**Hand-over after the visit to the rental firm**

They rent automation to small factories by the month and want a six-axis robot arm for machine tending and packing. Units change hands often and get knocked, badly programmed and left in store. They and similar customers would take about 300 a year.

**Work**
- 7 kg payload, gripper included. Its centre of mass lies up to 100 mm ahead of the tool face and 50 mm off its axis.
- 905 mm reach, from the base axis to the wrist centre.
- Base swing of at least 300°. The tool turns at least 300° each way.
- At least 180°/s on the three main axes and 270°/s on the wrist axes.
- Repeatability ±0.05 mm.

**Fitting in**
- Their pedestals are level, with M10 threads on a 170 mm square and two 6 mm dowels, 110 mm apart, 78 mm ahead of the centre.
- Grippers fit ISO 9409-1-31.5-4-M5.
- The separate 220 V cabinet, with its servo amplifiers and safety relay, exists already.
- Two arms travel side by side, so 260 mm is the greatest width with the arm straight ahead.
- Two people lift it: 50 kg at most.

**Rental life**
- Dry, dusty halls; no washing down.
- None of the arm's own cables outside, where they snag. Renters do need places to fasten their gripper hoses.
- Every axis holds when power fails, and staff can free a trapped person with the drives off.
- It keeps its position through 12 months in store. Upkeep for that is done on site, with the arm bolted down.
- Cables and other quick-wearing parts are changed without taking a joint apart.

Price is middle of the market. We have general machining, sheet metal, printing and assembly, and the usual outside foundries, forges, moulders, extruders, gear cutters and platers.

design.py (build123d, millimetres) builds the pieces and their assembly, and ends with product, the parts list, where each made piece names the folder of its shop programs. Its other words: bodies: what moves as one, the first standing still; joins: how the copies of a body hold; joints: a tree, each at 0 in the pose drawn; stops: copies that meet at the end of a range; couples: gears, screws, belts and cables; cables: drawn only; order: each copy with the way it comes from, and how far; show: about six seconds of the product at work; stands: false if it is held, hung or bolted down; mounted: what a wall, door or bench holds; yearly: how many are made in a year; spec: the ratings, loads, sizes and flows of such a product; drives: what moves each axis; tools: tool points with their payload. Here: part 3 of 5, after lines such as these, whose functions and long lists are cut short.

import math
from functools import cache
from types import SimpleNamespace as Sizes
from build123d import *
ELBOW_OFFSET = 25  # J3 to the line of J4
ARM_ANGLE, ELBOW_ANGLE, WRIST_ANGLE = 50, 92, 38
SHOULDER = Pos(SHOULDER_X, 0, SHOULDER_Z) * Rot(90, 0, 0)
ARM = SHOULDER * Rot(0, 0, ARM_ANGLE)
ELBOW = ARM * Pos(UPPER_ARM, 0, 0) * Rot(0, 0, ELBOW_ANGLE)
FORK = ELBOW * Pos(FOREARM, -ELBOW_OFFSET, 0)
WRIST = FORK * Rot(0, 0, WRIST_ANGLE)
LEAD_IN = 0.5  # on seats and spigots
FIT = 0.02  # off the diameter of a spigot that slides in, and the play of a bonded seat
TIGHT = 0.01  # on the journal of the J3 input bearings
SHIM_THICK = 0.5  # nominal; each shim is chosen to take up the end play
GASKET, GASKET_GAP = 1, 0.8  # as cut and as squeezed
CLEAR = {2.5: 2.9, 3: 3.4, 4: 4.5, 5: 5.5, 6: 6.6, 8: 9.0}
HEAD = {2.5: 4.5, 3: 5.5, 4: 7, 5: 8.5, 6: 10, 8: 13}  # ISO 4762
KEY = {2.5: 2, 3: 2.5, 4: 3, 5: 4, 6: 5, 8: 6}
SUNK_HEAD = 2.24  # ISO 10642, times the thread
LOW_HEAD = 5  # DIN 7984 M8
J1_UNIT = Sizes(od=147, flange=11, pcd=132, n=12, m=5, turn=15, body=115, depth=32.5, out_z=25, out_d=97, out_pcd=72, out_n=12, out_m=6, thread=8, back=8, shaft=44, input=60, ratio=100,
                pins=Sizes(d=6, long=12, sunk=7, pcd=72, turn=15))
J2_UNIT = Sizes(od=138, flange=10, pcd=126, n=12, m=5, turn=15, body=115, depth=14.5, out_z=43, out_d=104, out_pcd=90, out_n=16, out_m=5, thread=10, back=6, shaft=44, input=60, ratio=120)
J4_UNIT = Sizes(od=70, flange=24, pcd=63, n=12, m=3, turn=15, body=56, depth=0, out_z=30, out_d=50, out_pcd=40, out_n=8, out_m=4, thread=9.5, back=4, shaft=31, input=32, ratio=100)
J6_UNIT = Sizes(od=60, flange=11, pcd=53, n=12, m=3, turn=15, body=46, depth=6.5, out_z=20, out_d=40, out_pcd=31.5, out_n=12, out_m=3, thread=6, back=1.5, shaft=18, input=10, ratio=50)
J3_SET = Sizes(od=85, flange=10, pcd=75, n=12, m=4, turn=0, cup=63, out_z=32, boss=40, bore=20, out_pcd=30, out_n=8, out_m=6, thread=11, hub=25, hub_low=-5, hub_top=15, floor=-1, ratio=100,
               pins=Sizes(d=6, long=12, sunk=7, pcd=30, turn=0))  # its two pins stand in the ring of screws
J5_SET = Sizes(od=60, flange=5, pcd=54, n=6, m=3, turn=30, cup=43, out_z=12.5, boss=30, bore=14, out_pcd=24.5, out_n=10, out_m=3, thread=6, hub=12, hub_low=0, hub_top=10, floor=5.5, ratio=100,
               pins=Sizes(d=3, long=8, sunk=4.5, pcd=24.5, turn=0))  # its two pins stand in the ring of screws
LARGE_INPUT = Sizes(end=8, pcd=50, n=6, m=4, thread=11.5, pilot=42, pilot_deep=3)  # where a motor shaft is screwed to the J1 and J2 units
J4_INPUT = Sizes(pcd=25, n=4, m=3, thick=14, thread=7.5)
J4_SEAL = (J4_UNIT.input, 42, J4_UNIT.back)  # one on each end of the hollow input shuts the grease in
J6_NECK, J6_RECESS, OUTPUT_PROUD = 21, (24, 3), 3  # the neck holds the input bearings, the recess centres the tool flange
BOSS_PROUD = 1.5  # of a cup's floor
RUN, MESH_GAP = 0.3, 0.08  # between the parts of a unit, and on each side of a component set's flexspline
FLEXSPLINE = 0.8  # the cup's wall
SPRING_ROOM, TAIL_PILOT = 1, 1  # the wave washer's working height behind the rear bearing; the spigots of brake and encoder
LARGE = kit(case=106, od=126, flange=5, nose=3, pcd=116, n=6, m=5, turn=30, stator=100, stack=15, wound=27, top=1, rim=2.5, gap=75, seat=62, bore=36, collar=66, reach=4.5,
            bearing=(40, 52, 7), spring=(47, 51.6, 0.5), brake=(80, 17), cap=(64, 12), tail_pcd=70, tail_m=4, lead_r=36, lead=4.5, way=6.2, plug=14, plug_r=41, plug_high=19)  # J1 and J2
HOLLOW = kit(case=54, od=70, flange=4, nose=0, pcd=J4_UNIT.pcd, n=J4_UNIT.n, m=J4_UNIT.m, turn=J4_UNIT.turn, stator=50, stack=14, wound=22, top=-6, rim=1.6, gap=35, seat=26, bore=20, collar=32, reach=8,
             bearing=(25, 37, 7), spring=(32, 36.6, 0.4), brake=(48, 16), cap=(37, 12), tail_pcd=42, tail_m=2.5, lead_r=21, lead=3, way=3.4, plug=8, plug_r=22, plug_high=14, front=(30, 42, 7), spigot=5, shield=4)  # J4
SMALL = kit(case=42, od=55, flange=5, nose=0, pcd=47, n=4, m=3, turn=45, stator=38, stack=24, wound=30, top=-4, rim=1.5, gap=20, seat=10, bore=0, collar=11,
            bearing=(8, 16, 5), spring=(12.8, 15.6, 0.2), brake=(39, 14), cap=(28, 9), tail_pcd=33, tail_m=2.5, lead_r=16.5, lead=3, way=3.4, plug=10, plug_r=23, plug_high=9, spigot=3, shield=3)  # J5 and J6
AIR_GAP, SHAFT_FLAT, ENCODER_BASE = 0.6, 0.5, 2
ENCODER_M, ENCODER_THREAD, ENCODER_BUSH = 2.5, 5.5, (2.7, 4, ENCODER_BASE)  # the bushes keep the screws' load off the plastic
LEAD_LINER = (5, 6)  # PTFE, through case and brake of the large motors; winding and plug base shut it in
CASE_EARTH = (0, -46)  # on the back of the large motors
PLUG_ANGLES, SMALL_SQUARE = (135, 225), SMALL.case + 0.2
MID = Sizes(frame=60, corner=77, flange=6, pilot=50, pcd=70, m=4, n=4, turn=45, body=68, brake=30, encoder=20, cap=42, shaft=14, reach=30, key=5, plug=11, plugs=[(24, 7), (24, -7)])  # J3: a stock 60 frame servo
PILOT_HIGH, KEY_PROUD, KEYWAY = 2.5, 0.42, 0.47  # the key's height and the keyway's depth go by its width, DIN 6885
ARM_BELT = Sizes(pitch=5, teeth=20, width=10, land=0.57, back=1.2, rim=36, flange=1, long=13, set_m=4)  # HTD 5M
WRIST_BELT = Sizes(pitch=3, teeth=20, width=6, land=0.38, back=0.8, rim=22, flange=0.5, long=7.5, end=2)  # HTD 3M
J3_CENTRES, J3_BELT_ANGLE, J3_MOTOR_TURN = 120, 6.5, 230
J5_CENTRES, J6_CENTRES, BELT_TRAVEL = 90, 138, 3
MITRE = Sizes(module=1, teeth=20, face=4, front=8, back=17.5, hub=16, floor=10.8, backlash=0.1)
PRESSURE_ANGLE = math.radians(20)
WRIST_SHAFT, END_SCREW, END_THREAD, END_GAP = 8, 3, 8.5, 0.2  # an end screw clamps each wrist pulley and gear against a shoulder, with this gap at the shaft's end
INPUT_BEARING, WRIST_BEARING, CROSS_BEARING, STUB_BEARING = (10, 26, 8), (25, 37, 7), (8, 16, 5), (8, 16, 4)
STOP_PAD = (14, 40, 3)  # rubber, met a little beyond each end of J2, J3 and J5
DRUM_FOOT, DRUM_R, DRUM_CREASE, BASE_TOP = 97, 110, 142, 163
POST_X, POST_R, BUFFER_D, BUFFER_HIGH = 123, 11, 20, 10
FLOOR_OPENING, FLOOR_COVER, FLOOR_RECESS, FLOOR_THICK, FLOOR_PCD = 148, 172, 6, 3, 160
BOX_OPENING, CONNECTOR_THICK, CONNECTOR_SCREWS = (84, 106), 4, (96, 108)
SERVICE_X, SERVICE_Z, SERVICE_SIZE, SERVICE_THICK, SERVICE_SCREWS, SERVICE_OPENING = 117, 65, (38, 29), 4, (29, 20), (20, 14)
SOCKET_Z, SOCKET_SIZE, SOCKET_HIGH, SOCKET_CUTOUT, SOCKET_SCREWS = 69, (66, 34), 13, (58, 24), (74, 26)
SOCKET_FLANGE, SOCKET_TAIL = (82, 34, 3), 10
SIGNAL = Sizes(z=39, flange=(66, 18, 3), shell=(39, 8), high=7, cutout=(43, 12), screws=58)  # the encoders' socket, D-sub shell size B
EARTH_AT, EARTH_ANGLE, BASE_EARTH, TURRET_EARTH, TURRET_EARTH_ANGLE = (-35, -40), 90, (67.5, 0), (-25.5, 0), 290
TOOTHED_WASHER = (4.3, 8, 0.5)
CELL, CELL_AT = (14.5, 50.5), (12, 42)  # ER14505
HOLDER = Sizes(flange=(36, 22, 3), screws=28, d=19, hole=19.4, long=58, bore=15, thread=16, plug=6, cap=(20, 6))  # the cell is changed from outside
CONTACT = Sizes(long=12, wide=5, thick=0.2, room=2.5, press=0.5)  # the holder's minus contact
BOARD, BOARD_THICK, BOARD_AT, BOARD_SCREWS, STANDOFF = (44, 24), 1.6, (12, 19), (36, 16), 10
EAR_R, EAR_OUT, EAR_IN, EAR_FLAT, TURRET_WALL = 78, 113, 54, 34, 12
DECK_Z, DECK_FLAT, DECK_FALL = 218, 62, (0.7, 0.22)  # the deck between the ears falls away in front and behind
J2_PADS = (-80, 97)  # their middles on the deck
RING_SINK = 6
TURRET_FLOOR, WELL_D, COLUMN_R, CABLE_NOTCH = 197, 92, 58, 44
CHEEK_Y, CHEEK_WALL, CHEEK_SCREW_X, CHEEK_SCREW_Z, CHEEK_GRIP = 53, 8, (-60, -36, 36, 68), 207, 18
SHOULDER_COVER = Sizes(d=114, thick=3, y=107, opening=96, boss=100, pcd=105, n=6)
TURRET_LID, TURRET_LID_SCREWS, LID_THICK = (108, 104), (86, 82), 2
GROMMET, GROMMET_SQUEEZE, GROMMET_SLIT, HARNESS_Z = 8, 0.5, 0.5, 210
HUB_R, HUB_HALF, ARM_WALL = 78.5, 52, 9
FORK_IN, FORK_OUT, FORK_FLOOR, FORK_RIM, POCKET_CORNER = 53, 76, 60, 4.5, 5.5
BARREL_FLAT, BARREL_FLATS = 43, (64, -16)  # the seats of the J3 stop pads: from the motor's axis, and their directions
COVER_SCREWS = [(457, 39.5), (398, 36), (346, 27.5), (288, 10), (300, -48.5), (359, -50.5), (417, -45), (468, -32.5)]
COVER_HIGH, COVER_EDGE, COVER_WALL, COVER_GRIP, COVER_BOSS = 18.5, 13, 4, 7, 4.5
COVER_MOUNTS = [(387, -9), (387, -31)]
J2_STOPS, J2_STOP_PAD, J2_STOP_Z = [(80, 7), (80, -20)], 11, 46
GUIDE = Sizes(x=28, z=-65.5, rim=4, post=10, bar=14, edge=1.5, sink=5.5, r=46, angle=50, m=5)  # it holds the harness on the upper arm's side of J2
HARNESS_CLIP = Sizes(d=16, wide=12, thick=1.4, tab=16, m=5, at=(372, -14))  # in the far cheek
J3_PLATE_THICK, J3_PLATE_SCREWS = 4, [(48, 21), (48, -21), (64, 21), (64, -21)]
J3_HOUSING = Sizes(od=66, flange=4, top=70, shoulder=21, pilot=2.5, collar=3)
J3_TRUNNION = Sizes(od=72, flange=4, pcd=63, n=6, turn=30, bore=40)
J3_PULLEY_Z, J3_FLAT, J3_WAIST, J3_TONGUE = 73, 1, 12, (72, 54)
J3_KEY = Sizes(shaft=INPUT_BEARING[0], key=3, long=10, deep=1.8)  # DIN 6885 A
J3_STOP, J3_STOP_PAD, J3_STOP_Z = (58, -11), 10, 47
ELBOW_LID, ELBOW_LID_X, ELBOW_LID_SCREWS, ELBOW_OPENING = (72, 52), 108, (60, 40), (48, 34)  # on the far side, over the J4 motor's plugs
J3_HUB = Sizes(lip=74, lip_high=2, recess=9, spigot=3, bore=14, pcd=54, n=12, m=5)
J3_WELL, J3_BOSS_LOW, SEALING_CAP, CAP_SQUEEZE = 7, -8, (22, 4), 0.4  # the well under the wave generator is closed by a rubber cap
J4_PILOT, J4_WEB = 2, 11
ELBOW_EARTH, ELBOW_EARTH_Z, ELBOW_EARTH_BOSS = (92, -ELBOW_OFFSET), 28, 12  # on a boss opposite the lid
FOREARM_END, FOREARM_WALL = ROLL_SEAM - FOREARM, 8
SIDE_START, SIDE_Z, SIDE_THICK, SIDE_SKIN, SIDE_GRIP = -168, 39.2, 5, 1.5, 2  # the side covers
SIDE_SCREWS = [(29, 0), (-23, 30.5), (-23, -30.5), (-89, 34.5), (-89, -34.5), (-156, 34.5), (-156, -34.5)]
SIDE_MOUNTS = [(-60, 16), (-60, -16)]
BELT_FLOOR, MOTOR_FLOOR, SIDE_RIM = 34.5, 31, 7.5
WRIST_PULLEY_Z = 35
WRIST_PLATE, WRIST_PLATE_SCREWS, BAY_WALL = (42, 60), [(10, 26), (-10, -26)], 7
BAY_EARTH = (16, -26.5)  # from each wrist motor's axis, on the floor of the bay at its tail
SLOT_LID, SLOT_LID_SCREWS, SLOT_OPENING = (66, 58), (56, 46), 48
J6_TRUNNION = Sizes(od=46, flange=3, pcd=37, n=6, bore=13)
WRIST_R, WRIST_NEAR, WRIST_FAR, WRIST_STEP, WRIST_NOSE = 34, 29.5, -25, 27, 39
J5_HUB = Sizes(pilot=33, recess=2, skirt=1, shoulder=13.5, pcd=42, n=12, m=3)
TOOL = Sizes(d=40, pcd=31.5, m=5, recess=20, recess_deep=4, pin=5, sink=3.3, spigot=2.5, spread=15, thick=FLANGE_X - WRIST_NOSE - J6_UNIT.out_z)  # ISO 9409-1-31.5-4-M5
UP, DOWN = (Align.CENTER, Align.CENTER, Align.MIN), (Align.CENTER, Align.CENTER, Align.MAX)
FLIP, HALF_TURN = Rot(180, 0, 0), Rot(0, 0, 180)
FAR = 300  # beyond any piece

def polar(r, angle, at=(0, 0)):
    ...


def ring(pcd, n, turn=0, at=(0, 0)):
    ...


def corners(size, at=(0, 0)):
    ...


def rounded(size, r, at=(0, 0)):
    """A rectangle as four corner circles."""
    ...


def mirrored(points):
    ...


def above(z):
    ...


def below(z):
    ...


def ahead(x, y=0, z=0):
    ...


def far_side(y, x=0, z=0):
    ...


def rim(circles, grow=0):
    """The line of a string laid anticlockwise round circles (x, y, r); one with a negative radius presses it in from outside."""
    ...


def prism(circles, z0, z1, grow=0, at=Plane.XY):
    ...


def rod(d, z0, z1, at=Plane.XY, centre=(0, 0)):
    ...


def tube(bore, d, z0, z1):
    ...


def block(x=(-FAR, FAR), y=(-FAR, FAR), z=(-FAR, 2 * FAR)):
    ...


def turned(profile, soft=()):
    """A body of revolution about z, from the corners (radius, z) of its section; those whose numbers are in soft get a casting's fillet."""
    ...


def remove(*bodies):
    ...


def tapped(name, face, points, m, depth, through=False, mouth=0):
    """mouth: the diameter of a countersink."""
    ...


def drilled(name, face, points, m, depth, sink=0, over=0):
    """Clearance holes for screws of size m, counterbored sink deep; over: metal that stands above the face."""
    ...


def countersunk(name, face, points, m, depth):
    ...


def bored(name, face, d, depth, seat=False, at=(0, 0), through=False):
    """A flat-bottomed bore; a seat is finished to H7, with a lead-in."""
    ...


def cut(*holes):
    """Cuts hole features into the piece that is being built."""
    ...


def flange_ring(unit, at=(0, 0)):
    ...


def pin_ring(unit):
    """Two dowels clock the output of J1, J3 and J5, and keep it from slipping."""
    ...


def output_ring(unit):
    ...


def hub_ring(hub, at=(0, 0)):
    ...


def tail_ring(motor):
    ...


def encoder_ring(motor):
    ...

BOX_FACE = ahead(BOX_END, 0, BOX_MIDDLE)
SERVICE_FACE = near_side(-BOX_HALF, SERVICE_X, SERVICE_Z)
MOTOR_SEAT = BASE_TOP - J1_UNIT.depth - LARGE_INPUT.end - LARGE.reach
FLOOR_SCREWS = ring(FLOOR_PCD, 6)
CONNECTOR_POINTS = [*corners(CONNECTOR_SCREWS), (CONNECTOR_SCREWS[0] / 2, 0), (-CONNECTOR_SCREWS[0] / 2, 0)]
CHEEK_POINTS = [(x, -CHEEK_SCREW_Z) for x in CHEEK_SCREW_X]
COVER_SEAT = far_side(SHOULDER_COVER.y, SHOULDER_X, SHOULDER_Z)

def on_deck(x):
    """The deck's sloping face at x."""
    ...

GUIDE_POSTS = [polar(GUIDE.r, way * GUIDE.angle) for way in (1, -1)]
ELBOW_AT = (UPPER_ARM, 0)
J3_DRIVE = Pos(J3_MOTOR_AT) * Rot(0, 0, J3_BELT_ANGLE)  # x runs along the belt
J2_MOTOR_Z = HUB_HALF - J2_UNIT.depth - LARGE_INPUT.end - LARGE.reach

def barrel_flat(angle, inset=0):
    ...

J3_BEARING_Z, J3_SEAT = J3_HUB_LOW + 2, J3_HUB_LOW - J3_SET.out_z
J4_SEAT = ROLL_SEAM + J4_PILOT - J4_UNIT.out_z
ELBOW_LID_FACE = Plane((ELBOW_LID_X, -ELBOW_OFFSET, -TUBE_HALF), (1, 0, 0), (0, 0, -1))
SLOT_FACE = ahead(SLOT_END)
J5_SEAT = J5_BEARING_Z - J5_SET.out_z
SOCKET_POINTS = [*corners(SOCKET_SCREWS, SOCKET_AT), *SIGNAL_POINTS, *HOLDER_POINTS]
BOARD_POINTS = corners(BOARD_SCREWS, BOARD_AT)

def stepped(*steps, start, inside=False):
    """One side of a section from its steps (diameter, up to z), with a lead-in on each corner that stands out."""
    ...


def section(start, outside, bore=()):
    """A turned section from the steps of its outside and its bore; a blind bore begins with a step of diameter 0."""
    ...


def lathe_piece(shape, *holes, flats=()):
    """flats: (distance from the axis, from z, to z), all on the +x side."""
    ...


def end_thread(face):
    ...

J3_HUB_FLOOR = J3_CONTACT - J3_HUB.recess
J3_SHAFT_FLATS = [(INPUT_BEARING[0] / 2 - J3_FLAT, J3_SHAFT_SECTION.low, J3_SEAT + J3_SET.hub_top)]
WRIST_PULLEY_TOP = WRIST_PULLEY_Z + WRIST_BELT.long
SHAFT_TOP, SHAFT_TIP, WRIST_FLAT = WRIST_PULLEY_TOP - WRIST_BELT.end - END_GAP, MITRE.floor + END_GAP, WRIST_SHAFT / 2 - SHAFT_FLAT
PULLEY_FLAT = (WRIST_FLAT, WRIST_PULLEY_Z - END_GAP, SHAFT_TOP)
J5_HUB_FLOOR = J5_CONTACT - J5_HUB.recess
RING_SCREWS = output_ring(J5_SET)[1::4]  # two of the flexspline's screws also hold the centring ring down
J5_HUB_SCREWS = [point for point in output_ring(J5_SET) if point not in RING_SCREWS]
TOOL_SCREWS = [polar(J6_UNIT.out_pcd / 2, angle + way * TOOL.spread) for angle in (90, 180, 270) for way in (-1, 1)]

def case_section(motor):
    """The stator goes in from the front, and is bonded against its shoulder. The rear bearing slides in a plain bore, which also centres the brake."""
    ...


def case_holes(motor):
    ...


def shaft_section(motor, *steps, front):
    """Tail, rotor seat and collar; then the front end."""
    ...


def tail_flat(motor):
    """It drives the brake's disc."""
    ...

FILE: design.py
LARGE_SHAFT = shaft_section(LARGE, (LARGE_INPUT.pilot, LARGE.stack_low), front=[(LARGE.collar, LARGE.reach), (LARGE_INPUT.pilot - FIT, LARGE.reach + LARGE_INPUT.pilot_deep - 0.5)])
LARGE_SHAFT_HOLES = [drilled("wave generator", above(LARGE.reach), hub_ring(LARGE_INPUT), LARGE_INPUT.m, LARGE.reach - LARGE.stack_low)]
HOLLOW_SHAFT = shaft_section(HOLLOW, front=[(HOLLOW.collar, -HOLLOW.spigot), (HOLLOW.front[0] - FIT, HOLLOW.reach)])
HOLLOW_SHAFT_HOLES = [tapped("wave generator", above(HOLLOW.reach), hub_ring(J4_INPUT), J4_INPUT.m, J4_INPUT.thread)]
SMALL_SHAFT = shaft_section(SMALL, front=[(SMALL.collar, -SMALL.spigot), (WRIST_SHAFT - FIT, SHAFT_TOP - MOTOR_FLOOR)])
SMALL_SHAFT_HOLES = [end_thread(above(SMALL_SHAFT.high))]
SMALL_SHAFT_FLATS = [tail_flat(SMALL), (WRIST_FLAT, PULLEY_FLAT[1] - MOTOR_FLOOR, SMALL_SHAFT.high)]
SHIELD_SECTION = section(-HOLLOW.spigot, [(HOLLOW.stator, 0), (HOLLOW.od - FIT, HOLLOW.shield)], [(HOLLOW.front[1] + FIT, HOLLOW.front[2] - HOLLOW.spigot), (HOLLOW.front[1] - 3, HOLLOW.shield)])
SHIELD_HOLES = [drilled("flange", above(HOLLOW.shield), flange_ring(HOLLOW), HOLLOW.m, HOLLOW.shield)]


def make_large_motor_case():
    return lathe_piece(case_section(LARGE), *case_holes(LARGE))


def make_hollow_motor_case():
    return lathe_piece(case_section(HOLLOW), *case_holes(HOLLOW))


def make_small_motor_case():
    """Its flange is squared to pass the forearm's window."""
    with BuildPart() as case:
        add(lathe_piece(case_section(SMALL), *case_holes(SMALL)))
        Box(SMALL_SQUARE, SMALL_SQUARE, FAR, mode=Mode.INTERSECT)
    return case.part


def make_large_motor_shaft():
    return lathe_piece(LARGE_SHAFT, *LARGE_SHAFT_HOLES, flats=[tail_flat(LARGE)])


def make_hollow_motor_shaft():
    return lathe_piece(HOLLOW_SHAFT, *HOLLOW_SHAFT_HOLES, flats=[tail_flat(HOLLOW)])


def make_small_motor_shaft():
    return lathe_piece(SMALL_SHAFT, *SMALL_SHAFT_HOLES, flats=SMALL_SHAFT_FLATS)


def make_hollow_motor_shield():
    return lathe_piece(SHIELD_SECTION, *SHIELD_HOLES)


# ================================================================ bought: strain wave reducers, their teeth left undrawn
def cup_lip(unit):
    return unit.back - unit.depth + RUN


def raceway(unit, play=0):
    """The output's outline from its cup to its face, with the V of the crossed roller bearing."""
    r, low, top = unit.out_d / 2 + play, cup_floor(unit), unit.out_z - OUTPUT_PROUD
    ridge = min((unit.body - unit.out_d) / 4, (top - low) / 2 - 0.6) + play / 2
    return [(r, cup_lip(unit) - play), (r, (low + top) / 2 - ridge), (r + ridge, (low + top) / 2), (r, (low + top) / 2 + ridge), (r, top)]


def make_reducer_housing(unit):
    """Circular spline and outer bearing ring."""
    steps = [(unit.body - FIT, 0), (unit.od, unit.flange)] if unit.depth else [(unit.od - FIT, unit.flange)]
    outside, way = stepped(*steps, (unit.body, unit.out_z - OUTPUT_PROUD), start=-unit.depth), unit.input / 2 + RUN
    with BuildPart() as housing:
        add(turned([*outside, *raceway(unit, RUN)[::-1], (way, unit.back - unit.depth), (way, -unit.depth)]))
        if unit is J6_UNIT:
            add(tube(2 * way, J6_NECK, MITRE.back + SHIM_THICK - WRIST_NOSE, -unit.depth))
        if unit is J4_UNIT:
            remove(rod(J4_SEAL[1], 0, J4_SEAL[2]))
        cut(drilled("flange", above(unit.flange), flange_ring(unit), unit.m, unit.flange))
    return housing.part


def output_threads(unit):
    return tapped("output", above(unit.out_z), output_ring(unit), unit.out_m, unit.thread, through=True)


def pin_holes(unit):
    return [rod(unit.pins.d, unit.out_z - unit.pins.sunk, unit.out_z, centre=point) for point in pin_ring(unit)]


def cup_floor(unit):
    return unit.out_z - unit.thread - 1.5


def make_reducer_output(unit):
    """Inner bearing ring and flexspline cup."""
    r, hub, low = unit.out_d / 2 - FIT / 2, unit.shaft / 2 + RUN, cup_floor(unit)
    with BuildPart() as output:
        add(turned([*raceway(unit, -FIT / 2), (r, unit.out_z - LEAD_IN), (r - LEAD_IN, unit.out_z), (hub, unit.out_z), (hub, low), (r - FLEXSPLINE, low), (r - FLEXSPLINE, cup_lip(unit) + FIT / 2)]))
        if unit is J6_UNIT:
            cut(bored("recess", above(unit.out_z), *J6_RECESS))
        if unit is J4_UNIT:
            add(tube(J4_SEAL[1], J4_SEAL[1] + 4, low - J4_SEAL[2], low))
        if unit is J1_UNIT:
            remove(*pin_holes(unit))
        cut(output_threads(unit))
    return output.part


def oval(cup, z0, z1, gap=RUN):
    """The cam in a cup of this diameter."""
    r = cup / 2 - FLEXSPLINE - gap
    with BuildPart() as cam:
        with BuildSketch(above(z0)):
            Ellipse(r, 0.94 * r)
        extrude(amount=z1 - z0)
    return cam.part


def wave_generator(unit, low):
    lip = cup_lip(unit)
    return [rod(unit.input - FIT, low, lip), oval(unit.out_d, lip, lip + unit.out_d / 7), rod(unit.shaft - FIT, lip, unit.out_z - J6_RECESS[1])]


def d_shaft(d, flat, z0, z1):
    return rod(d, z0, z1) - block((flat, FAR))


def input_threads(unit):
    return tapped("motor shaft", below(-unit.depth - LARGE_INPUT.end), hub_ring(LARGE_INPUT), LARGE_INPUT.m, LARGE_INPUT.thread, through=True)


J4_INPUT_Z = HOLLOW.reach - HOLLOW.shield
J5_INPUT_THREADS = tapped("draw screw", above(J5_SET.floor), [(0, 0)], END_SCREW, J5_SET.floor - J5_SET.hub_low, through=True)
J6_INPUT_THREADS = end_thread(below(SHAFT_TIP - WRIST_NOSE))


def make_large_wave_generator(unit):
    low = -unit.depth - LARGE_INPUT.end
    with BuildPart() as cam:
        add(wave_generator(unit, low))
        remove(rod(LARGE.bore, -FAR, FAR), rod(LARGE_INPUT.pilot, low, low + LARGE_INPUT.pilot_deep))
        cut(input_threads(unit))
    return cam.part


def make_j4_wave_generator():
    """Its hollow hub is hardened and ground for the two seals; its screws lie on their dry side."""
    top = J4_INPUT_Z + J4_INPUT.thick
    with BuildPart() as cam:
        add([oval(J4_UNIT.out_d, cup_lip(J4_UNIT), cup_lip(J4_UNIT) + J4_UNIT.out_d / 7), rod(J4_UNIT.input, RUN, top)])
        remove(rod(HOLLOW.bore, 0, top), rod(HOLLOW.front[0], 0, J4_INPUT_Z))
        cut(drilled("motor shaft", above(top), hub_ring(J4_INPUT), J4_INPUT.m, J4_INPUT.thick))
    return cam.part


def make_lip_seal():
    """Its dry side lies on z = 0, and its lip as it sits on the hub."""
    r, outside, wide = J4_SEAL[0] / 2, J4_SEAL[1] / 2, J4_SEAL[2]
    shape = [(1, 0), (1, 1), (0.75, 1), (0.75, 0.3), (0.3, 0.3), (0.3, 0.9), (0.1, 0.9), (0, 0.7), (0, 0.6), (0.15, 0.3), (0.15, 0)]
    return turned([(r + a * (outside - r), b * wide) for a, b in shape])


def make_j6_wave_generator():
    with BuildPart() as cam:
        add(wave_generator(J6_UNIT, MITRE.back - WRIST_NOSE))
        add(d_shaft(WRIST_SHAFT - FIT, WRIST_FLAT, SHAFT_TIP - WRIST_NOSE, MITRE.back - WRIST_NOSE))
        cut(J6_INPUT_THREADS)
    return cam.part


def make_circular_spline(kind):
    with BuildPart() as spline:
        add(turned([*stepped((kind.od - FIT, kind.flange), start=0), (kind.cup / 2 + MESH_GAP, kind.flange), (kind.cup / 2 + MESH_GAP, 0)]))
        cut(drilled("flange", above(kind.flange), flange_ring(kind), kind.m, kind.flange))
    return spline.part


def make_flexspline(kind):
    """The cup with its boss and tapped clamp ring."""
    floor = kind.out_z - BOSS_PROUD
    with BuildPart() as cup:
        add([tube(kind.cup - 2 * FLEXSPLINE, kind.cup, RUN, floor), tube(kind.bore, kind.cup, floor - FLEXSPLINE, floor), tube(kind.bore, kind.boss, kind.out_z - kind.thread, kind.out_z)])
        remove(*pin_holes(kind))
        cut(output_threads(kind))
    return cup.part


def set_wave_generator(kind, d, flat, hole):
    """Its shaft is drawn home in a socket with a flat."""
    with BuildPart() as cam:
        add([oval(kind.cup, RUN, kind.flange - RUN, MESH_GAP), rod(kind.hub, kind.hub_low, kind.hub_top)])
        remove(d_shaft(d, flat + FIT / 2, kind.floor, kind.hub_top))
        cut(hole)
    return cam.part


def make_j3_wave_generator():
    return set_wave_generator(J3_SET, INPUT_BEARING[0], J3_SHAFT_FLATS[0][0], countersunk("draw screw", below(J3_SET.hub_low), [(0, 0)], 4, J3_SET.floor - J3_SET.hub_low))


def make_j5_wave_generator():
    return set_wave_generator(J5_SET, WRIST_SHAFT, WRIST_FLAT, J5_INPUT_THREADS)


# ================================================================ bought: frameless stators and rotors, their brakes and encoders
def make_stator(motor):
    with BuildPart() as stator:
        add([tube(motor.gap, motor.stator, motor.stack_low, motor.stack_top), tube(motor.gap + 1, motor.stator - 2 * motor.rim, motor.top - motor.wound, motor.top)])
    return stator.part


def make_rotor(motor):
    return tube(motor.seat, motor.gap - 2 * AIR_GAP, motor.stack_low, motor.stack_top)


def brake_disc(motor, play=0):
    return rod(motor.tail_pcd - 2 * motor.tail_m + 2 * play, motor.back - 7 - play, motor.back - 3 + play)


def encoder_threads(motor):
    return tapped("encoder", below(motor.tail), encoder_ring(motor), ENCODER_M, ENCODER_THREAD)


def make_brake(motor):
    """Springs clamp the disc until the coil is fed. Its spigot centres it in the case and seats the wave washer; its screws are sunk, and bear on its steel."""
    with BuildPart() as brake:
        add([tube(motor.bearing[0] + 2, motor.brake[0], motor.tail, motor.back), tube(motor.bearing[0] + 2, motor.bearing[1] - FIT, motor.back, motor.back + TAIL_PILOT)])
        remove(brake_disc(motor, RUN), rod(motor.way + RUN, motor.tail, motor.back, centre=(motor.lead_r, 0)), rod(motor.cap[0] - 4, motor.tail, motor.tail + TAIL_PILOT))
        cut(drilled("screws", below(motor.tail), tail_ring(motor), motor.tail_m, motor.brake[1], sink=motor.tail_m + RUN), encoder_threads(motor))
    return brake.part


def make_brake_disc(motor):
    with BuildPart() as plate:
        add(brake_disc(motor))
        remove(d_shaft(motor.bearing[0], tail_flat(motor)[0] + FIT / 2, motor.tail, motor.back))
    return plate.part


def make_encoder(motor):
    """Its base carries the keyed, screw-locked plugs for power and for data, each with a cable clamp; the stator's thermistor is read by the encoder."""
    with BuildPart() as encoder:
        add([rod(motor.brake[0], motor.tail - ENCODER_BASE, motor.tail), rod(motor.cap[0], motor.end, motor.tail), rod(motor.cap[0] - 4 - FIT, motor.tail, motor.tail + TAIL_PILOT - 0.2)])
        add([prism(rounded((motor.plug, motor.plug), 1.5, polar(motor.plug_r, angle)), motor.tail - motor.plug_high, motor.tail) for angle in PLUG_ANGLES])
        remove(rod(motor.cap[0] - 3, motor.end + 1.5, motor.tail - 1.5), rod(motor.bearing[0] + 2, motor.tail - 1.5, motor.back))
        if motor.bore:
            remove(rod(motor.bore, motor.end, motor.tail))
        remove(*(rod(ENCODER_BUSH[1], motor.tail - ENCODER_BASE, motor.tail, centre=point) for point in encoder_ring(motor)))
    return encoder.part


def make_encoder_ring(motor):
    return tube(motor.bearing[0], motor.cap[0] - 5, motor.end + 2.5, motor.tail - 2.5)


def make_wave_washer(motor):
    """Three waves, at its working height."""
    bore, outside, thick = motor.spring
    wave = (SPRING_ROOM - thick) / 2
    edges = [Edge.make_spline([(*polar(d / 2, angle), wave + wave * math.cos(math.radians(3 * angle))) for angle in range(0, 360, 10)], periodic=True) for d in (bore, outside)]
    with BuildPart() as washer:
        extrude(Face.make_surface_from_curves(*edges), thick, dir=(0, 0, 1))
    return washer.part


def make_lead_liner():
    return tube(*LEAD_LINER, LARGE.tail, LARGE.wall)


# ================================================================ bought: the J3 servo motor
MID_LENGTH = MID.body + MID.brake + MID.encoder


def servo_section(grooves=True):
    with BuildSketch() as outside:
        Rectangle(MID.frame, MID.frame)
        Circle(MID.corner / 2, mode=Mode.INTERSECT)
        Circle(MID.shaft / 2 + RUN, mode=Mode.SUBTRACT)
        if grooves:
            with PolarLocations(MID.pcd / 2 + 10, MID.n, MID.turn):
                SlotCenterToCenter(20, HEAD[MID.m] + 1.5, mode=Mode.SUBTRACT)
    return outside.face()


def make_servo(part):
    stator, low, high, tail = MID.frame - 3, 5 - MID.body, -MID.flange - 2, -MID.body - MID.brake
    rotor = round(0.48 * (stator + MID.shaft))
    with BuildPart() as piece:
        if part == "case":
            extrude(servo_section(), MID.body, dir=(0, 0, -1))
            extrude(servo_section(False), MID.flange, dir=(0, 0, -1))
            add(turned([(MID.shaft / 2 + RUN, 0), (MID.pilot / 2 - FIT, 0), *stepped((MID.pilot - 2 * FIT, PILOT_HIGH), start=0)[2:], (MID.shaft / 2 + RUN, PILOT_HIGH)]))
            remove(rod(stator, low - 2, high + 2))
            cut(drilled("flange", above(0), flange_ring(MID), MID.m, MID.flange))
        if part == "stator":
            add(tube(rotor + 1, stator, low, high))
        if part == "rotor":
            add([rod(MID.shaft - FIT, 2 - MID_LENGTH, MID.reach), rod(rotor, low + 1, high - 1)])
            add(block((0, MID.shaft / 2 + KEY_PROUD * MID.key), (FIT - MID.key / 2, MID.key / 2 - FIT), (PILOT_HIGH + 2, MID.reach - 1)))
        if part == "brake":
            extrude(Pos(0, 0, tail) * servo_section(), MID.brake, dir=(0, 0, 1))
        if part == "encoder":  # with the keyed plugs for power and for data
            add(turned([(0, -MID_LENGTH), *stepped((MID.cap, tail), start=-MID_LENGTH)[:2], (MID.cap / 2, tail), (0, tail)]))
            add([prism(rounded((MID.plug, MID.plug), 1.5, at), 2 - MID_LENGTH, tail) for at in MID.plugs])
            remove(rod(MID.shaft + 2 * RUN, 1.5 - MID_LENGTH, tail))
    return piece.part


# ================================================================ bought: belts, pulleys, mitre gears
TOOTH = 0.367  # half the width and the height of a round belt tooth, in pitches


def pitch_radius(belt):
    return belt.teeth * belt.pitch / (2 * math.pi)


def make_belt(belt, centres):
    """Round two equal pulleys, the second at x = centres."""
    r = pitch_radius(belt)
    half = centres + math.pi * r

    def point(s, h):  # s along the pitch line from the top of the first pulley, h outside it
        if s % (2 * half) >= half:
            x, y = point(s % (2 * half) - half, h)
            return centres - x, -y
        s %= 2 * half
        return (s, r + h) if s < centres else polar(r + h, 90 - math.degrees((s - centres) / r), (centres, 0))

    edges = []
    for k in range(round(2 * half / belt.pitch)):
        a, tip, b, following = (point((k + 0.5 + s) * belt.pitch, -belt.land - h * belt.pitch) for s, h in ((-TOOTH, 0), (0, TOOTH - 0.02), (TOOTH, 0), (1 - TOOTH, 0)))
        edges += [Edge.make_three_point_arc(a, tip, b), Edge.make_line(b, following)]
    with BuildPart() as loop:
        extrude(Face(rim([(0, 0, r + belt.back), (centres, 0, r + belt.back)]), [Wire(edges)]), belt.width / 2, dir=(0, 0, 1), both=True)
    return loop.part


def pulley_thread(belt, bore):
    outside = pitch_radius(belt) - belt.land
    return tapped("set screw", ahead(outside, 0, belt.long / 2), [(0, 0)], belt.set_m, outside - bore / 2 + 1, through=True)


def pulley(belt, driven):
    """A motor's pulley has no outer flange, so that the belt slides on and off."""
    outside = pitch_radius(belt) - belt.land
    with BuildPart() as blank:
        with BuildSketch():
            Circle(outside)
            with PolarLocations(outside, belt.teeth, 180 / belt.teeth):
                Circle((TOOTH + 0.015) * belt.pitch, mode=Mode.SUBTRACT)
        extrude(amount=belt.long)
        add([rod(belt.rim, z, z + belt.flange) for z in (0, belt.long - belt.flange)[:1 + driven]])
    return blank.part


def make_elbow_pulley(keyed, driven):
    """The keyway lies opposite the set screw."""
    with BuildPart() as wheel:
        add(pulley(ARM_BELT, driven))
        remove(rod(keyed.shaft + FIT, 0, ARM_BELT.long), block((-keyed.shaft / 2 - KEYWAY * keyed.key, 0), (-(keyed.key + FIT) / 2, (keyed.key + FIT) / 2)))
        cut(pulley_thread(ARM_BELT, keyed.shaft))
    return wheel.part


def make_wrist_pulley(driven):
    with BuildPart() as wheel:
        add(pulley(WRIST_BELT, driven))
        remove(d_shaft(WRIST_SHAFT, WRIST_FLAT + FIT / 2, 0, WRIST_BELT.long - WRIST_BELT.end))
        cut(countersunk("end screw", above(WRIST_BELT.long), [(0, 0)], END_SCREW, WRIST_BELT.end))
    return wheel.part


def half_tooth(r, pitch_r, teeth, backlash):
    """Half the angle of an involute tooth at radius r, in degrees."""
    angle = math.acos(min(pitch_r * math.cos(PRESSURE_ANGLE) / r, 1))
    return math.degrees(math.pi / (2 * teeth) - backlash / (2 * pitch_r) + math.tan(PRESSURE_ANGLE) - PRESSURE_ANGLE - math.tan(angle) + angle)


def make_mitre_gear():
    """The apex of its pitch cone is the origin."""
    cone = MITRE.module * MITRE.teeth / math.sqrt(2)
    radii = [cone + k * MITRE.module for k in (-1.25, -0.7, 0, 0.5, 1)]
    on_back = lambda r, scale=1: (scale * r / math.sqrt(2), scale * (2 * cone - r) / math.sqrt(2))
    rays = [polar(r / (2 * cone - r), 360 * k / MITRE.teeth + way * math.sqrt(2) * half_tooth(r, cone, MITRE.teeth * math.sqrt(2), MITRE.backlash))
            for k in range(MITRE.teeth) for way in (-1, 1) for r in radii[::-way]]
    toe, root, tip = 1 - MITRE.face / cone, radii[0] - 0.2, radii[-1] + 0.2
    with BuildPart() as gear:
        loft([Face(Wire.make_polygon([(x * z, y * z, z) for x, y in rays])) for z in (cone / 3, MITRE.back + 1)], ruled=True)
        add(turned([(0, on_back(root, toe)[1]), on_back(root, toe), on_back(tip, toe), on_back(tip), on_back(MITRE.hub / math.sqrt(2)), (MITRE.hub / 2, MITRE.back), (0, MITRE.back)]), mode=Mode.INTERSECT)
        remove(rod(MITRE.hub / 2, 0, MITRE.front), d_shaft(WRIST_SHAFT, WRIST_FLAT + FIT / 2, MITRE.floor, MITRE.back))
        cut(countersunk("end screw", below(MITRE.front), [(0, 0)], END_SCREW, MITRE.floor - MITRE.front))
    return gear.part


# ================================================================ bought: bearings, sockets, clips, screws
def make_ring(bore, outside, width):
    with BuildPart() as piece:
        Cylinder(outside / 2, width, align=UP)
        Cylinder(bore / 2, width, align=UP, mode=Mode.SUBTRACT)
    return piece.part


def ball_track(bore, outside, width, play=0):
    r, ridge = (bore + 0.32 * (outside - bore)) / 2 + play, min((outside - bore) / 8, bore / 20)
    return [(r, 0), (r, width / 2 - ridge), (r + ridge, width / 2), (r, width / 2 + ridge), (r, width)]


def make_inner_ring(bore, outside, width):
    return turned([(bore / 2, 0), *ball_track(bore, outside, width), (bore / 2, width)])


def make_outer_ring(bore, outside, width):
    return turned([(outside / 2, 0), *ball_track(bore, outside, width, RUN), (outside / 2, width)])


def make_sealing_cap():
    r, high = SEALING_CAP[0] / 2 + CAP_SQUEEZE, SEALING_CAP[1]
    return turned([(0, 0), (r, 0), (r, high - LEAD_IN), (r - LEAD_IN, high), (r - 1.5, high), (r - 1.5, 1.5), (0, 1.5)])


def make_main_socket():
    """Hood seat outside, contact insert through the plate; the hood's jack screw draws it home, and the ten earth pins meet first."""
    pitch, earth_x, floor = 5, 6.5, SOCKET_FLANGE[2]
    with BuildPart() as socket:
        add(prism(rounded(SOCKET_FLANGE[:2], 3), 0, floor))
        add(prism(rounded(SOCKET_SIZE, 5), 0, SOCKET_HIGH))
        fillet(socket.edges().group_by(Axis.Z)[-1], 2)
        add(prism(rounded(SOCKET_CUTOUT, 2), -SOCKET_TAIL, 0, -0.3))
        remove(prism(rounded(SOCKET_CUTOUT, 2), floor, SOCKET_HIGH, 1))
        with Locations(*((way * (earth_x + 2.5 * pitch), 0, floor) for way in (1, -1))), GridLocations(pitch, pitch, 4, 4):
            Cylinder(1.25, 7, align=UP)
        with Locations((0, 0, floor)):
            with GridLocations(2 * earth_x, pitch, 2, 4):
                Cylinder(1.25, 9, align=UP)
            with GridLocations(0, 3 * pitch, 1, 2):
                Cylinder(1.25, 9, align=UP)
        add(tube(4, 7, floor, floor + 8))
        cut(drilled("flange", above(floor), corners(SOCKET_SCREWS), 3, floor))
    return socket.part


def make_signal_socket():
    """Three rows of contacts in a screening shell, on a sealed flange; the plug's screws enter two posts."""
    pitch, rows, floor, post = 2.29, 1.98, SIGNAL.flange[2], 47 / 2
    with BuildPart() as socket:
        add([prism(rounded(SIGNAL.flange[:2], 3), 0, floor), prism(rounded(SIGNAL.shell, 2), floor, SIGNAL.high), prism(rounded(SIGNAL.cutout, 2), -SOCKET_TAIL, 0, -0.3)])
        add([Pos(way * post, 0) * tube(2.3, 4, floor, SIGNAL.high) for way in (1, -1)])
        for row, count in ((1, 15), (0, 14), (-1, 15)):
            with Locations((0, row * rows, SIGNAL.high)), GridLocations(pitch, 0, count, 1):
                Cylinder(0.5, SIGNAL.high - floor, align=DOWN, mode=Mode.SUBTRACT)
        cut(drilled("flange", above(floor), ring(SIGNAL.screws, 2), 3, floor))
    return socket.part


def make_round_socket(contacts, key):
    """M12 with an M16 x 1.5 shank; the place of the key keeps each plug out of the other socket."""
    with BuildPart() as socket:
        add(turned([(0, -15), (8, -15), (8, 0), (10, 0), (10, 3.6), (9.6, 4), (6, 4), (6, -5), (4.2, -5), (4.2, 3.5), (0, 3.5)]))
        with Locations(*((x, y, 3.5) for x, y in [(0, 0), *ring(5.5, contacts - 1), polar(4.2, key)])):
            Cylinder(0.4, 8, align=DOWN, mode=Mode.SUBTRACT)
    return socket.part


def make_hexagon(flats, bore, high):
    with BuildPart() as piece:
        with BuildSketch():
            RegularPolygon(flats / 2, 6, major_radius=False)
            Circle(bore / 2, mode=Mode.SUBTRACT)
        extrude(amount=high)
    return piece.part


def make_earth_terminal():
    with BuildPart() as terminal:
        add(prism([(0, 0, 4), (10, 0, 2)], 0, TERMINAL_THICK))
        add(rod(4, 8, 17, ahead(0, 0, 2)))
        remove(rod(4.3, 0, TERMINAL_THICK))
    return terminal.part


def make_dowel(d, long):
    return turned([(0, 0), *stepped((d, long), start=0), (0, long)])


def make_cell():
    return rod(CELL[0], -CELL[1], 0)


CELL_TOP = HOLDER.flange[2] - HOLDER.plug
HOLDER_FLOOR = CELL_TOP - CELL[1] - CONTACT.room


def make_cell_holder():
    """A tube behind the panel, with both leads at its tail."""
    top = HOLDER.flange[2]
    with BuildPart() as holder:
        add([prism(rounded(HOLDER.flange[:2], 5), 0, top), rod(HOLDER.d, -HOLDER.long, 0)])
        remove(rod(HOLDER.bore, HOLDER_FLOOR, top), rod(HOLDER.thread, CELL_TOP - 2, top))
        cut(drilled("flange", above(top), ring(HOLDER.screws, 2), 3, top))
    return holder.part


def make_cell_contact():
    """A folded leaf on the holder's floor, as it stands before the cell presses it down."""
    reach, r = CONTACT.long / 2, CONTACT.room / 4
    with BuildPart() as leaf:
        with BuildSketch(Plane.XZ):
            with BuildLine():
                foot = Line((reach, CONTACT.thick / 2), (r - reach, CONTACT.thick / 2))
                fold = JernArc(foot @ 1, foot % 1, r, -172)
                PolarLine(fold @ 1, CONTACT.room + CONTACT.press - CONTACT.thick / 2 - (fold @ 1).Y, direction=fold % 1, length_mode=LengthMode.VERTICAL)
            trace(line_width=CONTACT.thick)
        extrude(amount=CONTACT.wide / 2, both=True)
    return leaf.part


def make_cell_holder_cap():
    """It carries the plus contact, and is turned by a coin."""
    d, high = HOLDER.cap
    with BuildPart() as cap:
        add(turned([(0, -HOLDER.plug), *stepped((HOLDER.thread, 0), (d, high), start=-HOLDER.plug), (0, high)]))
        remove(block((-1, 1), (-d / 3, d / 3), (high - 2, high)))
    return cap.part


def p_clip(d, high, wide, thick, tab, m):
    """It lies round the x axis, so high above its doubled tab on z = 0."""
    with BuildPart() as clip:
        add([rod(d + 2 * thick, -wide / 2, wide / 2, ahead(0, 0, high)), block((-wide / 2, wide / 2), (-tab - 1.2 * m - 1, 0), (0, 2 * thick))])
        remove(rod(d, -wide, wide, ahead(0, 0, high)), rod(CLEAR[m], 0, 2 * thick, centre=(0, -tab)))
    return clip.part


def make_harness_clip():
    return p_clip(HARNESS_CLIP.d - 0.2, HARNESS_HIGH, HARNESS_CLIP.wide, HARNESS_CLIP.thick, HARNESS_CLIP.tab, HARNESS_CLIP.m)


TERMINAL_THICK, HARNESS_HIGH = 1, HARNESS_CLIP.d / 2 + HARNESS_CLIP.thick


@cache
def make_screw(standard, m, long):
    if standard == "ISO4017":
        return make_hexagon_screw(m, long)
    r, tip = m / 2, 0.12 * m
    head, key, top, deep = {
        "ISO4762": ([(r, 0), (HEAD[m] / 2, 0), (HEAD[m] / 2, 0.9 * m), (HEAD[m] / 2 - 0.09 * m, m)], KEY[m], m, 0.55 * m),
        "DIN7984": ([(r, 0), (HEAD[m] / 2, 0), (HEAD[m] / 2, LOW_HEAD - 0.6), (HEAD[m] / 2 - 0.6, LOW_HEAD)], 0.625 * m, LOW_HEAD, 0.48 * m),
        "ISO7380": ([(r, 0), (0.95 * m, 0), (0.95 * m, 0.08 * m), (0.86 * m, 0.22 * m), (0.66 * m, 0.42 * m), (0.39 * m, 0.55 * m)], 0.62 * m, 0.55 * m, 0.33 * m),
        "ISO10642": ([(r, r - SUNK_HEAD * r), (SUNK_HEAD * r, 0)], 0.66 * m, 0, 0.44 * m),
        "ISO4026": ([(r, 0)], r, 0, 0.49 * m)}[standard]
    with BuildPart() as screw:
        add(turned([(0, -long), (r - tip, -long), (r, tip - long), *head, (0, top)]))
        with BuildSketch(above(top)):
            RegularPolygon(key / 2, 6, major_radius=False)
        extrude(amount=-deep, mode=Mode.SUBTRACT)
    return screw.part


def make_hexagon_screw(m, long):
    """ISO 4017."""
    r, tip, high, corner = m / 2, 0.12 * m, 0.7 * m, HEAD[m] / math.sqrt(3)
    with BuildPart() as screw:
        with BuildSketch():
            RegularPolygon(HEAD[m] / 2, 6, major_radius=False)
        extrude(amount=high)
        add(turned([(0, 0), (HEAD[m] / 2, 0), (corner + 0.2, 0.6), (corner + 0.2, high - 0.6), (HEAD[m] / 2, high), (0, high)]), mode=Mode.INTERSECT)
        add(turned([(0, -long), (r - tip, -long), (r, tip - long), (r, 0), (0, 0)]))
    return screw.part


# ================================================================ where the pieces lie
FLOOR = Pos()
J1_SEAT_AT, J1_MOTOR_AT, BUFFER_AT = Pos(0, 0, BASE_TOP), Pos(0, 0, MOTOR_SEAT) * HALF_TURN, Pos(POST_X, 0, BASE_TOP)
ON_GASKET, GASKET_AT = Pos(0, 0, GASKET_GAP), Pos(0, 0, (GASKET_GAP - GASKET) / 2)
PANEL, SERVICE = BOX_FACE.location * ON_GASKET, SERVICE_FACE.location * ON_GASKET
PANEL_FACE = PANEL * Pos(0, 0, CONNECTOR_THICK)
BOARD_PLACE = PANEL * Pos(*BOARD_AT, -STANDOFF) * FLIP
HOLDER_AT = PANEL_FACE * Pos(CELL_AT)
J2_SEAT_AT, J2_MOTOR_AT, GUIDE_AT = (ARM * Pos(0, 0, z) for z in (HUB_HALF, J2_MOTOR_Z, GUIDE.z - GROMMET))
LARGE_MOTORS = [J1_MOTOR_AT, J2_MOTOR_AT]
J2_GRIPS = [far_side(CHEEK_Y, 0, HARNESS_Z).location, GUIDE_AT * Pos(GUIDE.x, 0) * Rot(0, 0, 90)]
J3_GRIP = ARM * Pos(*HARNESS_CLIP.at, -FORK_FLOOR) * FLIP
J3_AXIS, J3_INPUT = ARM * Pos(ELBOW_AT), ARM * J3_DRIVE * Pos(J3_CENTRES, 0)
J3_PLATE = ARM * J3_DRIVE * Pos(0, 0, FORK_FLOOR)
J3_MOTOR = J3_PLATE * Rot(0, 0, J3_MOTOR_TURN)

J3_PULLEYS = [place * Pos(0, 0, J3_PULLEY_Z) for place in (J3_INPUT, ARM * J3_DRIVE)]
NEAR_COVER, FAR_COVER = (side * Pos(0, 0, FORK_OUT) * ON_GASKET for side in (ARM, ARM * FLIP))
J4_SEAT_AT = ELBOW * ahead(J4_SEAT, -ELBOW_OFFSET).location
J4_MOTOR_AT = J4_SEAT_AT * Pos(0, 0, -HOLLOW.shield) * Rot(0, 0, 90)  # its plugs face the lid
J4_WALL = FORK * ahead(FOREARM_END + J4_PILOT + FOREARM_WALL).location
SIDES = [FORK, FORK * FLIP]  # J5 is driven on the near side, J6 on the far
WRIST_PLATES = [side * Pos(-centres, 0, MOTOR_FLOOR) for side, centres in zip(SIDES, (J5_CENTRES, J6_CENTRES))]
WRIST_MOTORS = [WRIST_PLATES[0], WRIST_PLATES[1] * HALF_TURN]
KITS = [*((LARGE, place) for place in LARGE_MOTORS), (HOLLOW, J4_MOTOR_AT), *((SMALL, place) for place in WRIST_MOTORS)]  # J1, J2, J4, J5 and J6
EARTHS = [  # on bare metal: connector plate, base and turret; then one for each of the KITS
    PANEL * Pos(EARTH_AT) * Rot(0, 0, EARTH_ANGLE) * FLIP, Pos(*BASE_EARTH, MOTOR_SEAT) * FLIP, Pos(*TURRET_EARTH, TURRET_FLOOR) * Rot(0, 0, TURRET_EARTH_ANGLE),
    *(place * Pos(*CASE_EARTH, LARGE.back) * FLIP * HALF_TURN for place in LARGE_MOTORS), ELBOW * Pos(*ELBOW_EARTH, ELBOW_EARTH_Z) * FLIP * Rot(0, 0, 90),
    *(place * Pos(*BAY_EARTH, -2 * MOTOR_FLOOR) * FLIP * HALF_TURN for place in WRIST_MOTORS)]
LUGS = [place * Pos(0, 0, TOOTHED_WASHER[2]) for place in EARTHS]
MESH = WRIST_ANGLE % (360 / MITRE.teeth)
CROSS = SIDES[1] * Rot(0, 0, MESH - WRIST_ANGLE)
WRIST_PULLEYS = [place * Pos(0, 0, WRIST_PULLEY_Z) for place in (FORK, CROSS)] + [place * Pos(0, 0, WRIST_PULLEY_Z - MOTOR_FLOOR) for place in WRIST_PLATES]
J6_SEAT_AT = WRIST * ahead(WRIST_NOSE).location
J6_INPUT = J6_SEAT_AT * Rot(0, 0, 180 / MITRE.teeth - MESH)
MITRES = [CROSS, J6_INPUT * Pos(0, 0, -WRIST_NOSE)]
TOOL_AT = J6_SEAT_AT * Pos(0, 0, J6_UNIT.out_z)
STOP_PADS = [*(on_deck(x).location for x in J2_PADS), *(ARM * barrel_flat(angle).location for angle in BARREL_FLATS),
             *(FORK * SLOT_FACE.location * Pos(way * (SLOT_LID[0] - STOP_PAD[0]) / 2, 0, LID_THICK) for way in (1, -1))]


def screws(standard, m, long, faces, points=((0, 0),), z=0, finish="zinc steel", grade=""):
    """Screws whose heads bear z above each face, at each point; grade: their class, if it is over 8.8."""
    faces = faces if isinstance(faces, list) else [faces]
    return Sizes(standard=standard, m=m, long=long, finish=finish, grade=grade, places=[face * Pos(*point, z) for face in faces for point in points])


def flange_screws(unit, long, seat, **look):
    return screws("ISO4762", unit.m, long, seat, flange_ring(unit), unit.flange, **look)


def motor_screws(motor, long, faces):
    return screws("ISO4762", motor.m, long, [face * FLIP for face in faces], mirrored(flange_ring(motor)), motor.flange)


def tail_screws(motor, long, faces):
    return screws("ISO4762", motor.tail_m, long, [face * FLIP for face in faces], tail_ring(motor), -motor.tail - motor.tail_m - RUN)


def output_pins(unit, seat):
    """Each place of an output's two dowels, with the dowel."""
    return [(seat * Pos(*point, unit.out_z - unit.pins.sunk), make_dowel(unit.pins.d, unit.pins.long)) for point in pin_ring(unit)]


def set_screws(m, long, hubs, flat, z):
    return screws("ISO4026", m, long, [hub * ahead(r + long, 0, z).location for hub, r in zip(hubs, flat)], finish="blackened steel")


ENCODER_FIXINGS = [place * Pos(*point, motor.tail - ENCODER_BASE) for motor, place in KITS for point in encoder_ring(motor)]
HIGH_TENSILE = dict(finish="blackened steel", grade="12.9")
SCREWS = {
    "J1 reducer screw": flange_screws(J1_UNIT, 25, J1_SEAT_AT),
    "Large motor shaft screw": screws("ISO4762", LARGE_INPUT.m, 35, [place * FLIP for place in LARGE_MOTORS], hub_ring(LARGE_INPUT), -LARGE.stack_low),
    "J1 motor screw": motor_screws(LARGE, 12, [J1_MOTOR_AT]),
    "Large motor tail screw": tail_screws(LARGE, 20, LARGE_MOTORS),
    "Encoder screw": screws("ISO4762", ENCODER_M, 6, [place * FLIP for place in ENCODER_FIXINGS]),
    "Floor cover screw": screws("ISO7380", 4, 8, below(FLOOR_RECESS).location, FLOOR_SCREWS, FLOOR_THICK),
    "Buffer screw": screws("DIN7984", 8, 30, BUFFER_AT, z=BUFFER_HIGH),
    "Service lid screw": screws("ISO7380", 3, 10, SERVICE, corners(SERVICE_SCREWS), SERVICE_THICK),
    "Socket screw": screws("ISO7380", 3, 6, PANEL_FACE, SOCKET_POINTS, SOCKET_FLANGE[2], "blackened steel"),
    "Standoff screw": screws("ISO7380", 3, 8, PANEL_FACE, BOARD_POINTS, finish="blackened steel"),
    "Board screw": screws("ISO7380", 3, 6, BOARD_PLACE, corners(BOARD_SCREWS), BOARD_THICK),
    "Earth screw": screws("ISO7380", 4, 5, LUGS[0], z=TERMINAL_THICK),
    "Bonding screw": screws("ISO7380", 4, 8, LUGS[1:], z=TERMINAL_THICK),
    "Connector plate screw": screws("ISO7380", 4, 10, PANEL_FACE, CONNECTOR_POINTS, finish="blackened steel"),
    "J1 output screw": screws("ISO4762", J1_UNIT.out_m, 16, FLOOR, output_ring(J1_UNIT), TURRET_FLOOR),
    "Turret lid screw": screws("ISO4017", 4, 8, FLOOR, corners(TURRET_LID_SCREWS), DECK_Z + LID_THICK),  # a spanner reaches them under the hub
    "J2 reducer screw": flange_screws(J2_UNIT, 20, J2_SEAT_AT),
    "J2 motor screw": motor_screws(LARGE, 12, [J2_MOTOR_AT]),
    "Guide screw": screws("ISO4762", GUIDE.m, 65, GUIDE_AT * FLIP, GUIDE_POSTS, -GUIDE.sink),
    "Shoulder stop screw": screws("DIN7984", 8, 10, ARM, J2_STOPS, J2_STOP_Z),
    "Shoulder ring screw": screws("ISO4762", J2_UNIT.out_m, 20, SHOULDER, output_ring(J2_UNIT), EAR_OUT - RING_SINK),
    "Cheek screw": screws("ISO4762", 6, 30, far_side(CHEEK_Y).location, CHEEK_POINTS, CHEEK_GRIP),
    "Shoulder cover screw": screws("ISO7380", 4, 10, COVER_SEAT.location, hub_ring(SHOULDER_COVER), SHOULDER_COVER.thick),
    "J3 reducer screw": flange_screws(J3_SET, 20, ELBOW * Pos(0, 0, J3_SEAT)),
    "Elbow hub screw": screws("ISO4762", J3_SET.out_m, 16, J3_AXIS, output_ring(J3_SET), J3_HUB_FLOOR, **HIGH_TENSILE),
    "J3 draw screw": screws("ISO10642", 4, 12, J3_INPUT * FLIP, z=-J3_SEAT - J3_SET.hub_low),
    "Hollow motor tail screw": tail_screws(HOLLOW, 20, [J4_MOTOR_AT]),
    "J4 motor screw": screws("ISO4762", J4_INPUT.m, 20, J4_SEAT_AT, hub_ring(J4_INPUT), J4_INPUT_Z + J4_INPUT.thick),
    "J4 reducer screw": flange_screws(J4_UNIT, 40, J4_SEAT_AT),
    "Elbow stop screw": screws("DIN7984", 8, 10, ELBOW, [J3_STOP], J3_STOP_Z),
    "Elbow lid screw": screws("ISO7380", 4, 8, ELBOW * ELBOW_LID_FACE.location, corners(ELBOW_LID_SCREWS), LID_THICK),
    "J3 output screw": screws("ISO4762", J3_HUB.m, 20, J3_AXIS, hub_ring(J3_HUB), FORK_FLOOR + J3_HOUSING.flange),
    "Elbow trunnion screw": screws("ISO4762", 4, 10, J3_AXIS * FLIP, flange_ring(J3_TRUNNION), FORK_FLOOR + J3_TRUNNION.flange),
    "Harness clip screw": screws("ISO7380", HARNESS_CLIP.m, 8, J3_GRIP, [(0, -HARNESS_CLIP.tab)], 2 * HARNESS_CLIP.thick),
    "J3 motor screw": motor_screws(MID, 10, [J3_MOTOR]),
    "J3 plate screw": screws("ISO4762", 4, 10, J3_PLATE, J3_PLATE_SCREWS, J3_PLATE_THICK),
    "J3 set screw": set_screws(ARM_BELT.set_m, 6, [place * HALF_TURN for place in J3_PULLEYS], [(J3_KEY.shaft + TIGHT) / 2, (MID.shaft - FIT) / 2], ARM_BELT.long / 2),
    "Near cover screw": screws("ISO4762", 4, 16, NEAR_COVER, COVER_SCREWS, COVER_GRIP),
    "Far cover screw": screws("ISO4762", 4, 16, FAR_COVER, mirrored(COVER_SCREWS), COVER_GRIP),
    "Near mount screw": screws("ISO7380", 5, 6, NEAR_COVER, COVER_MOUNTS, COVER_HIGH),
    "Far mount screw": screws("ISO7380", 5, 6, FAR_COVER, mirrored(COVER_MOUNTS), COVER_HIGH),
    "J4 output screw": screws("ISO4762", J4_UNIT.out_m, 16, J4_WALL, output_ring(J4_UNIT)),
    "Slot lid screw": screws("ISO7380", 3, 6, FORK * SLOT_FACE.location, corners(SLOT_LID_SCREWS), LID_THICK),
    "J5 reducer screw": flange_screws(J5_SET, 12, WRIST * Pos(0, 0, J5_SEAT)),
    "Wrist hub screw": screws("ISO10642", J5_SET.out_m, 10, FORK, J5_HUB_SCREWS, J5_HUB_FLOOR, **HIGH_TENSILE),
    "Centring ring screw": screws("ISO10642", J5_SET.out_m, 16, FORK, RING_SCREWS, BELT_FLOOR, **HIGH_TENSILE),
    "J6 reducer screw": flange_screws(J6_UNIT, 16, J6_SEAT_AT, finish="blackened steel"),
    "Tool flange screw": screws("ISO4762", J6_UNIT.out_m, 8, TOOL_AT, TOOL_SCREWS, TOOL.thick - TOOL.sink, "blackened steel"),
    "Mitre end screw": screws("ISO10642", END_SCREW, 10, [place * FLIP for place in MITRES], z=-MITRE.front),
    "J5 output screw": screws("ISO10642", J5_HUB.m, 10, FORK, hub_ring(J5_HUB), BELT_FLOOR),
    "J5 draw screw": screws("ISO10642", END_SCREW, 30, FORK, z=WRIST_PULLEY_TOP),
    "Wrist trunnion screw": screws("ISO10642", 3, 8, SIDES[1], ring(J6_TRUNNION.pcd, J6_TRUNNION.n), BELT_FLOOR),
    "Wrist motor screw": screws("ISO10642", SMALL.m, 8, WRIST_PLATES, flange_ring(SMALL), SMALL.shield),
    "Small motor tail screw": tail_screws(SMALL, 16, WRIST_MOTORS),
    "Wrist plate screw": screws("ISO4762", 4, 10, WRIST_PLATES, WRIST_PLATE_SCREWS, SMALL.shield),
    "Pulley end screw": screws("ISO10642", END_SCREW, 10, WRIST_PULLEYS[1:], z=WRIST_BELT.long),
    "Side cover screw": screws("ISO4762", 3, 8, SIDES, SIDE_SCREWS, SIDE_Z + GASKET_GAP + SIDE_GRIP),
    "Side mount screw": screws("ISO7380", 5, 6, SIDES, SIDE_MOUNTS, SIDE_Z + GASKET_GAP + SIDE_THICK)}


def fitted(name):
    """Each place of a set of screws, with the screw."""
    kind = SCREWS[name]
    return [(place, make_screw(kind.standard, kind.m, kind.long)) for place in kind.places]
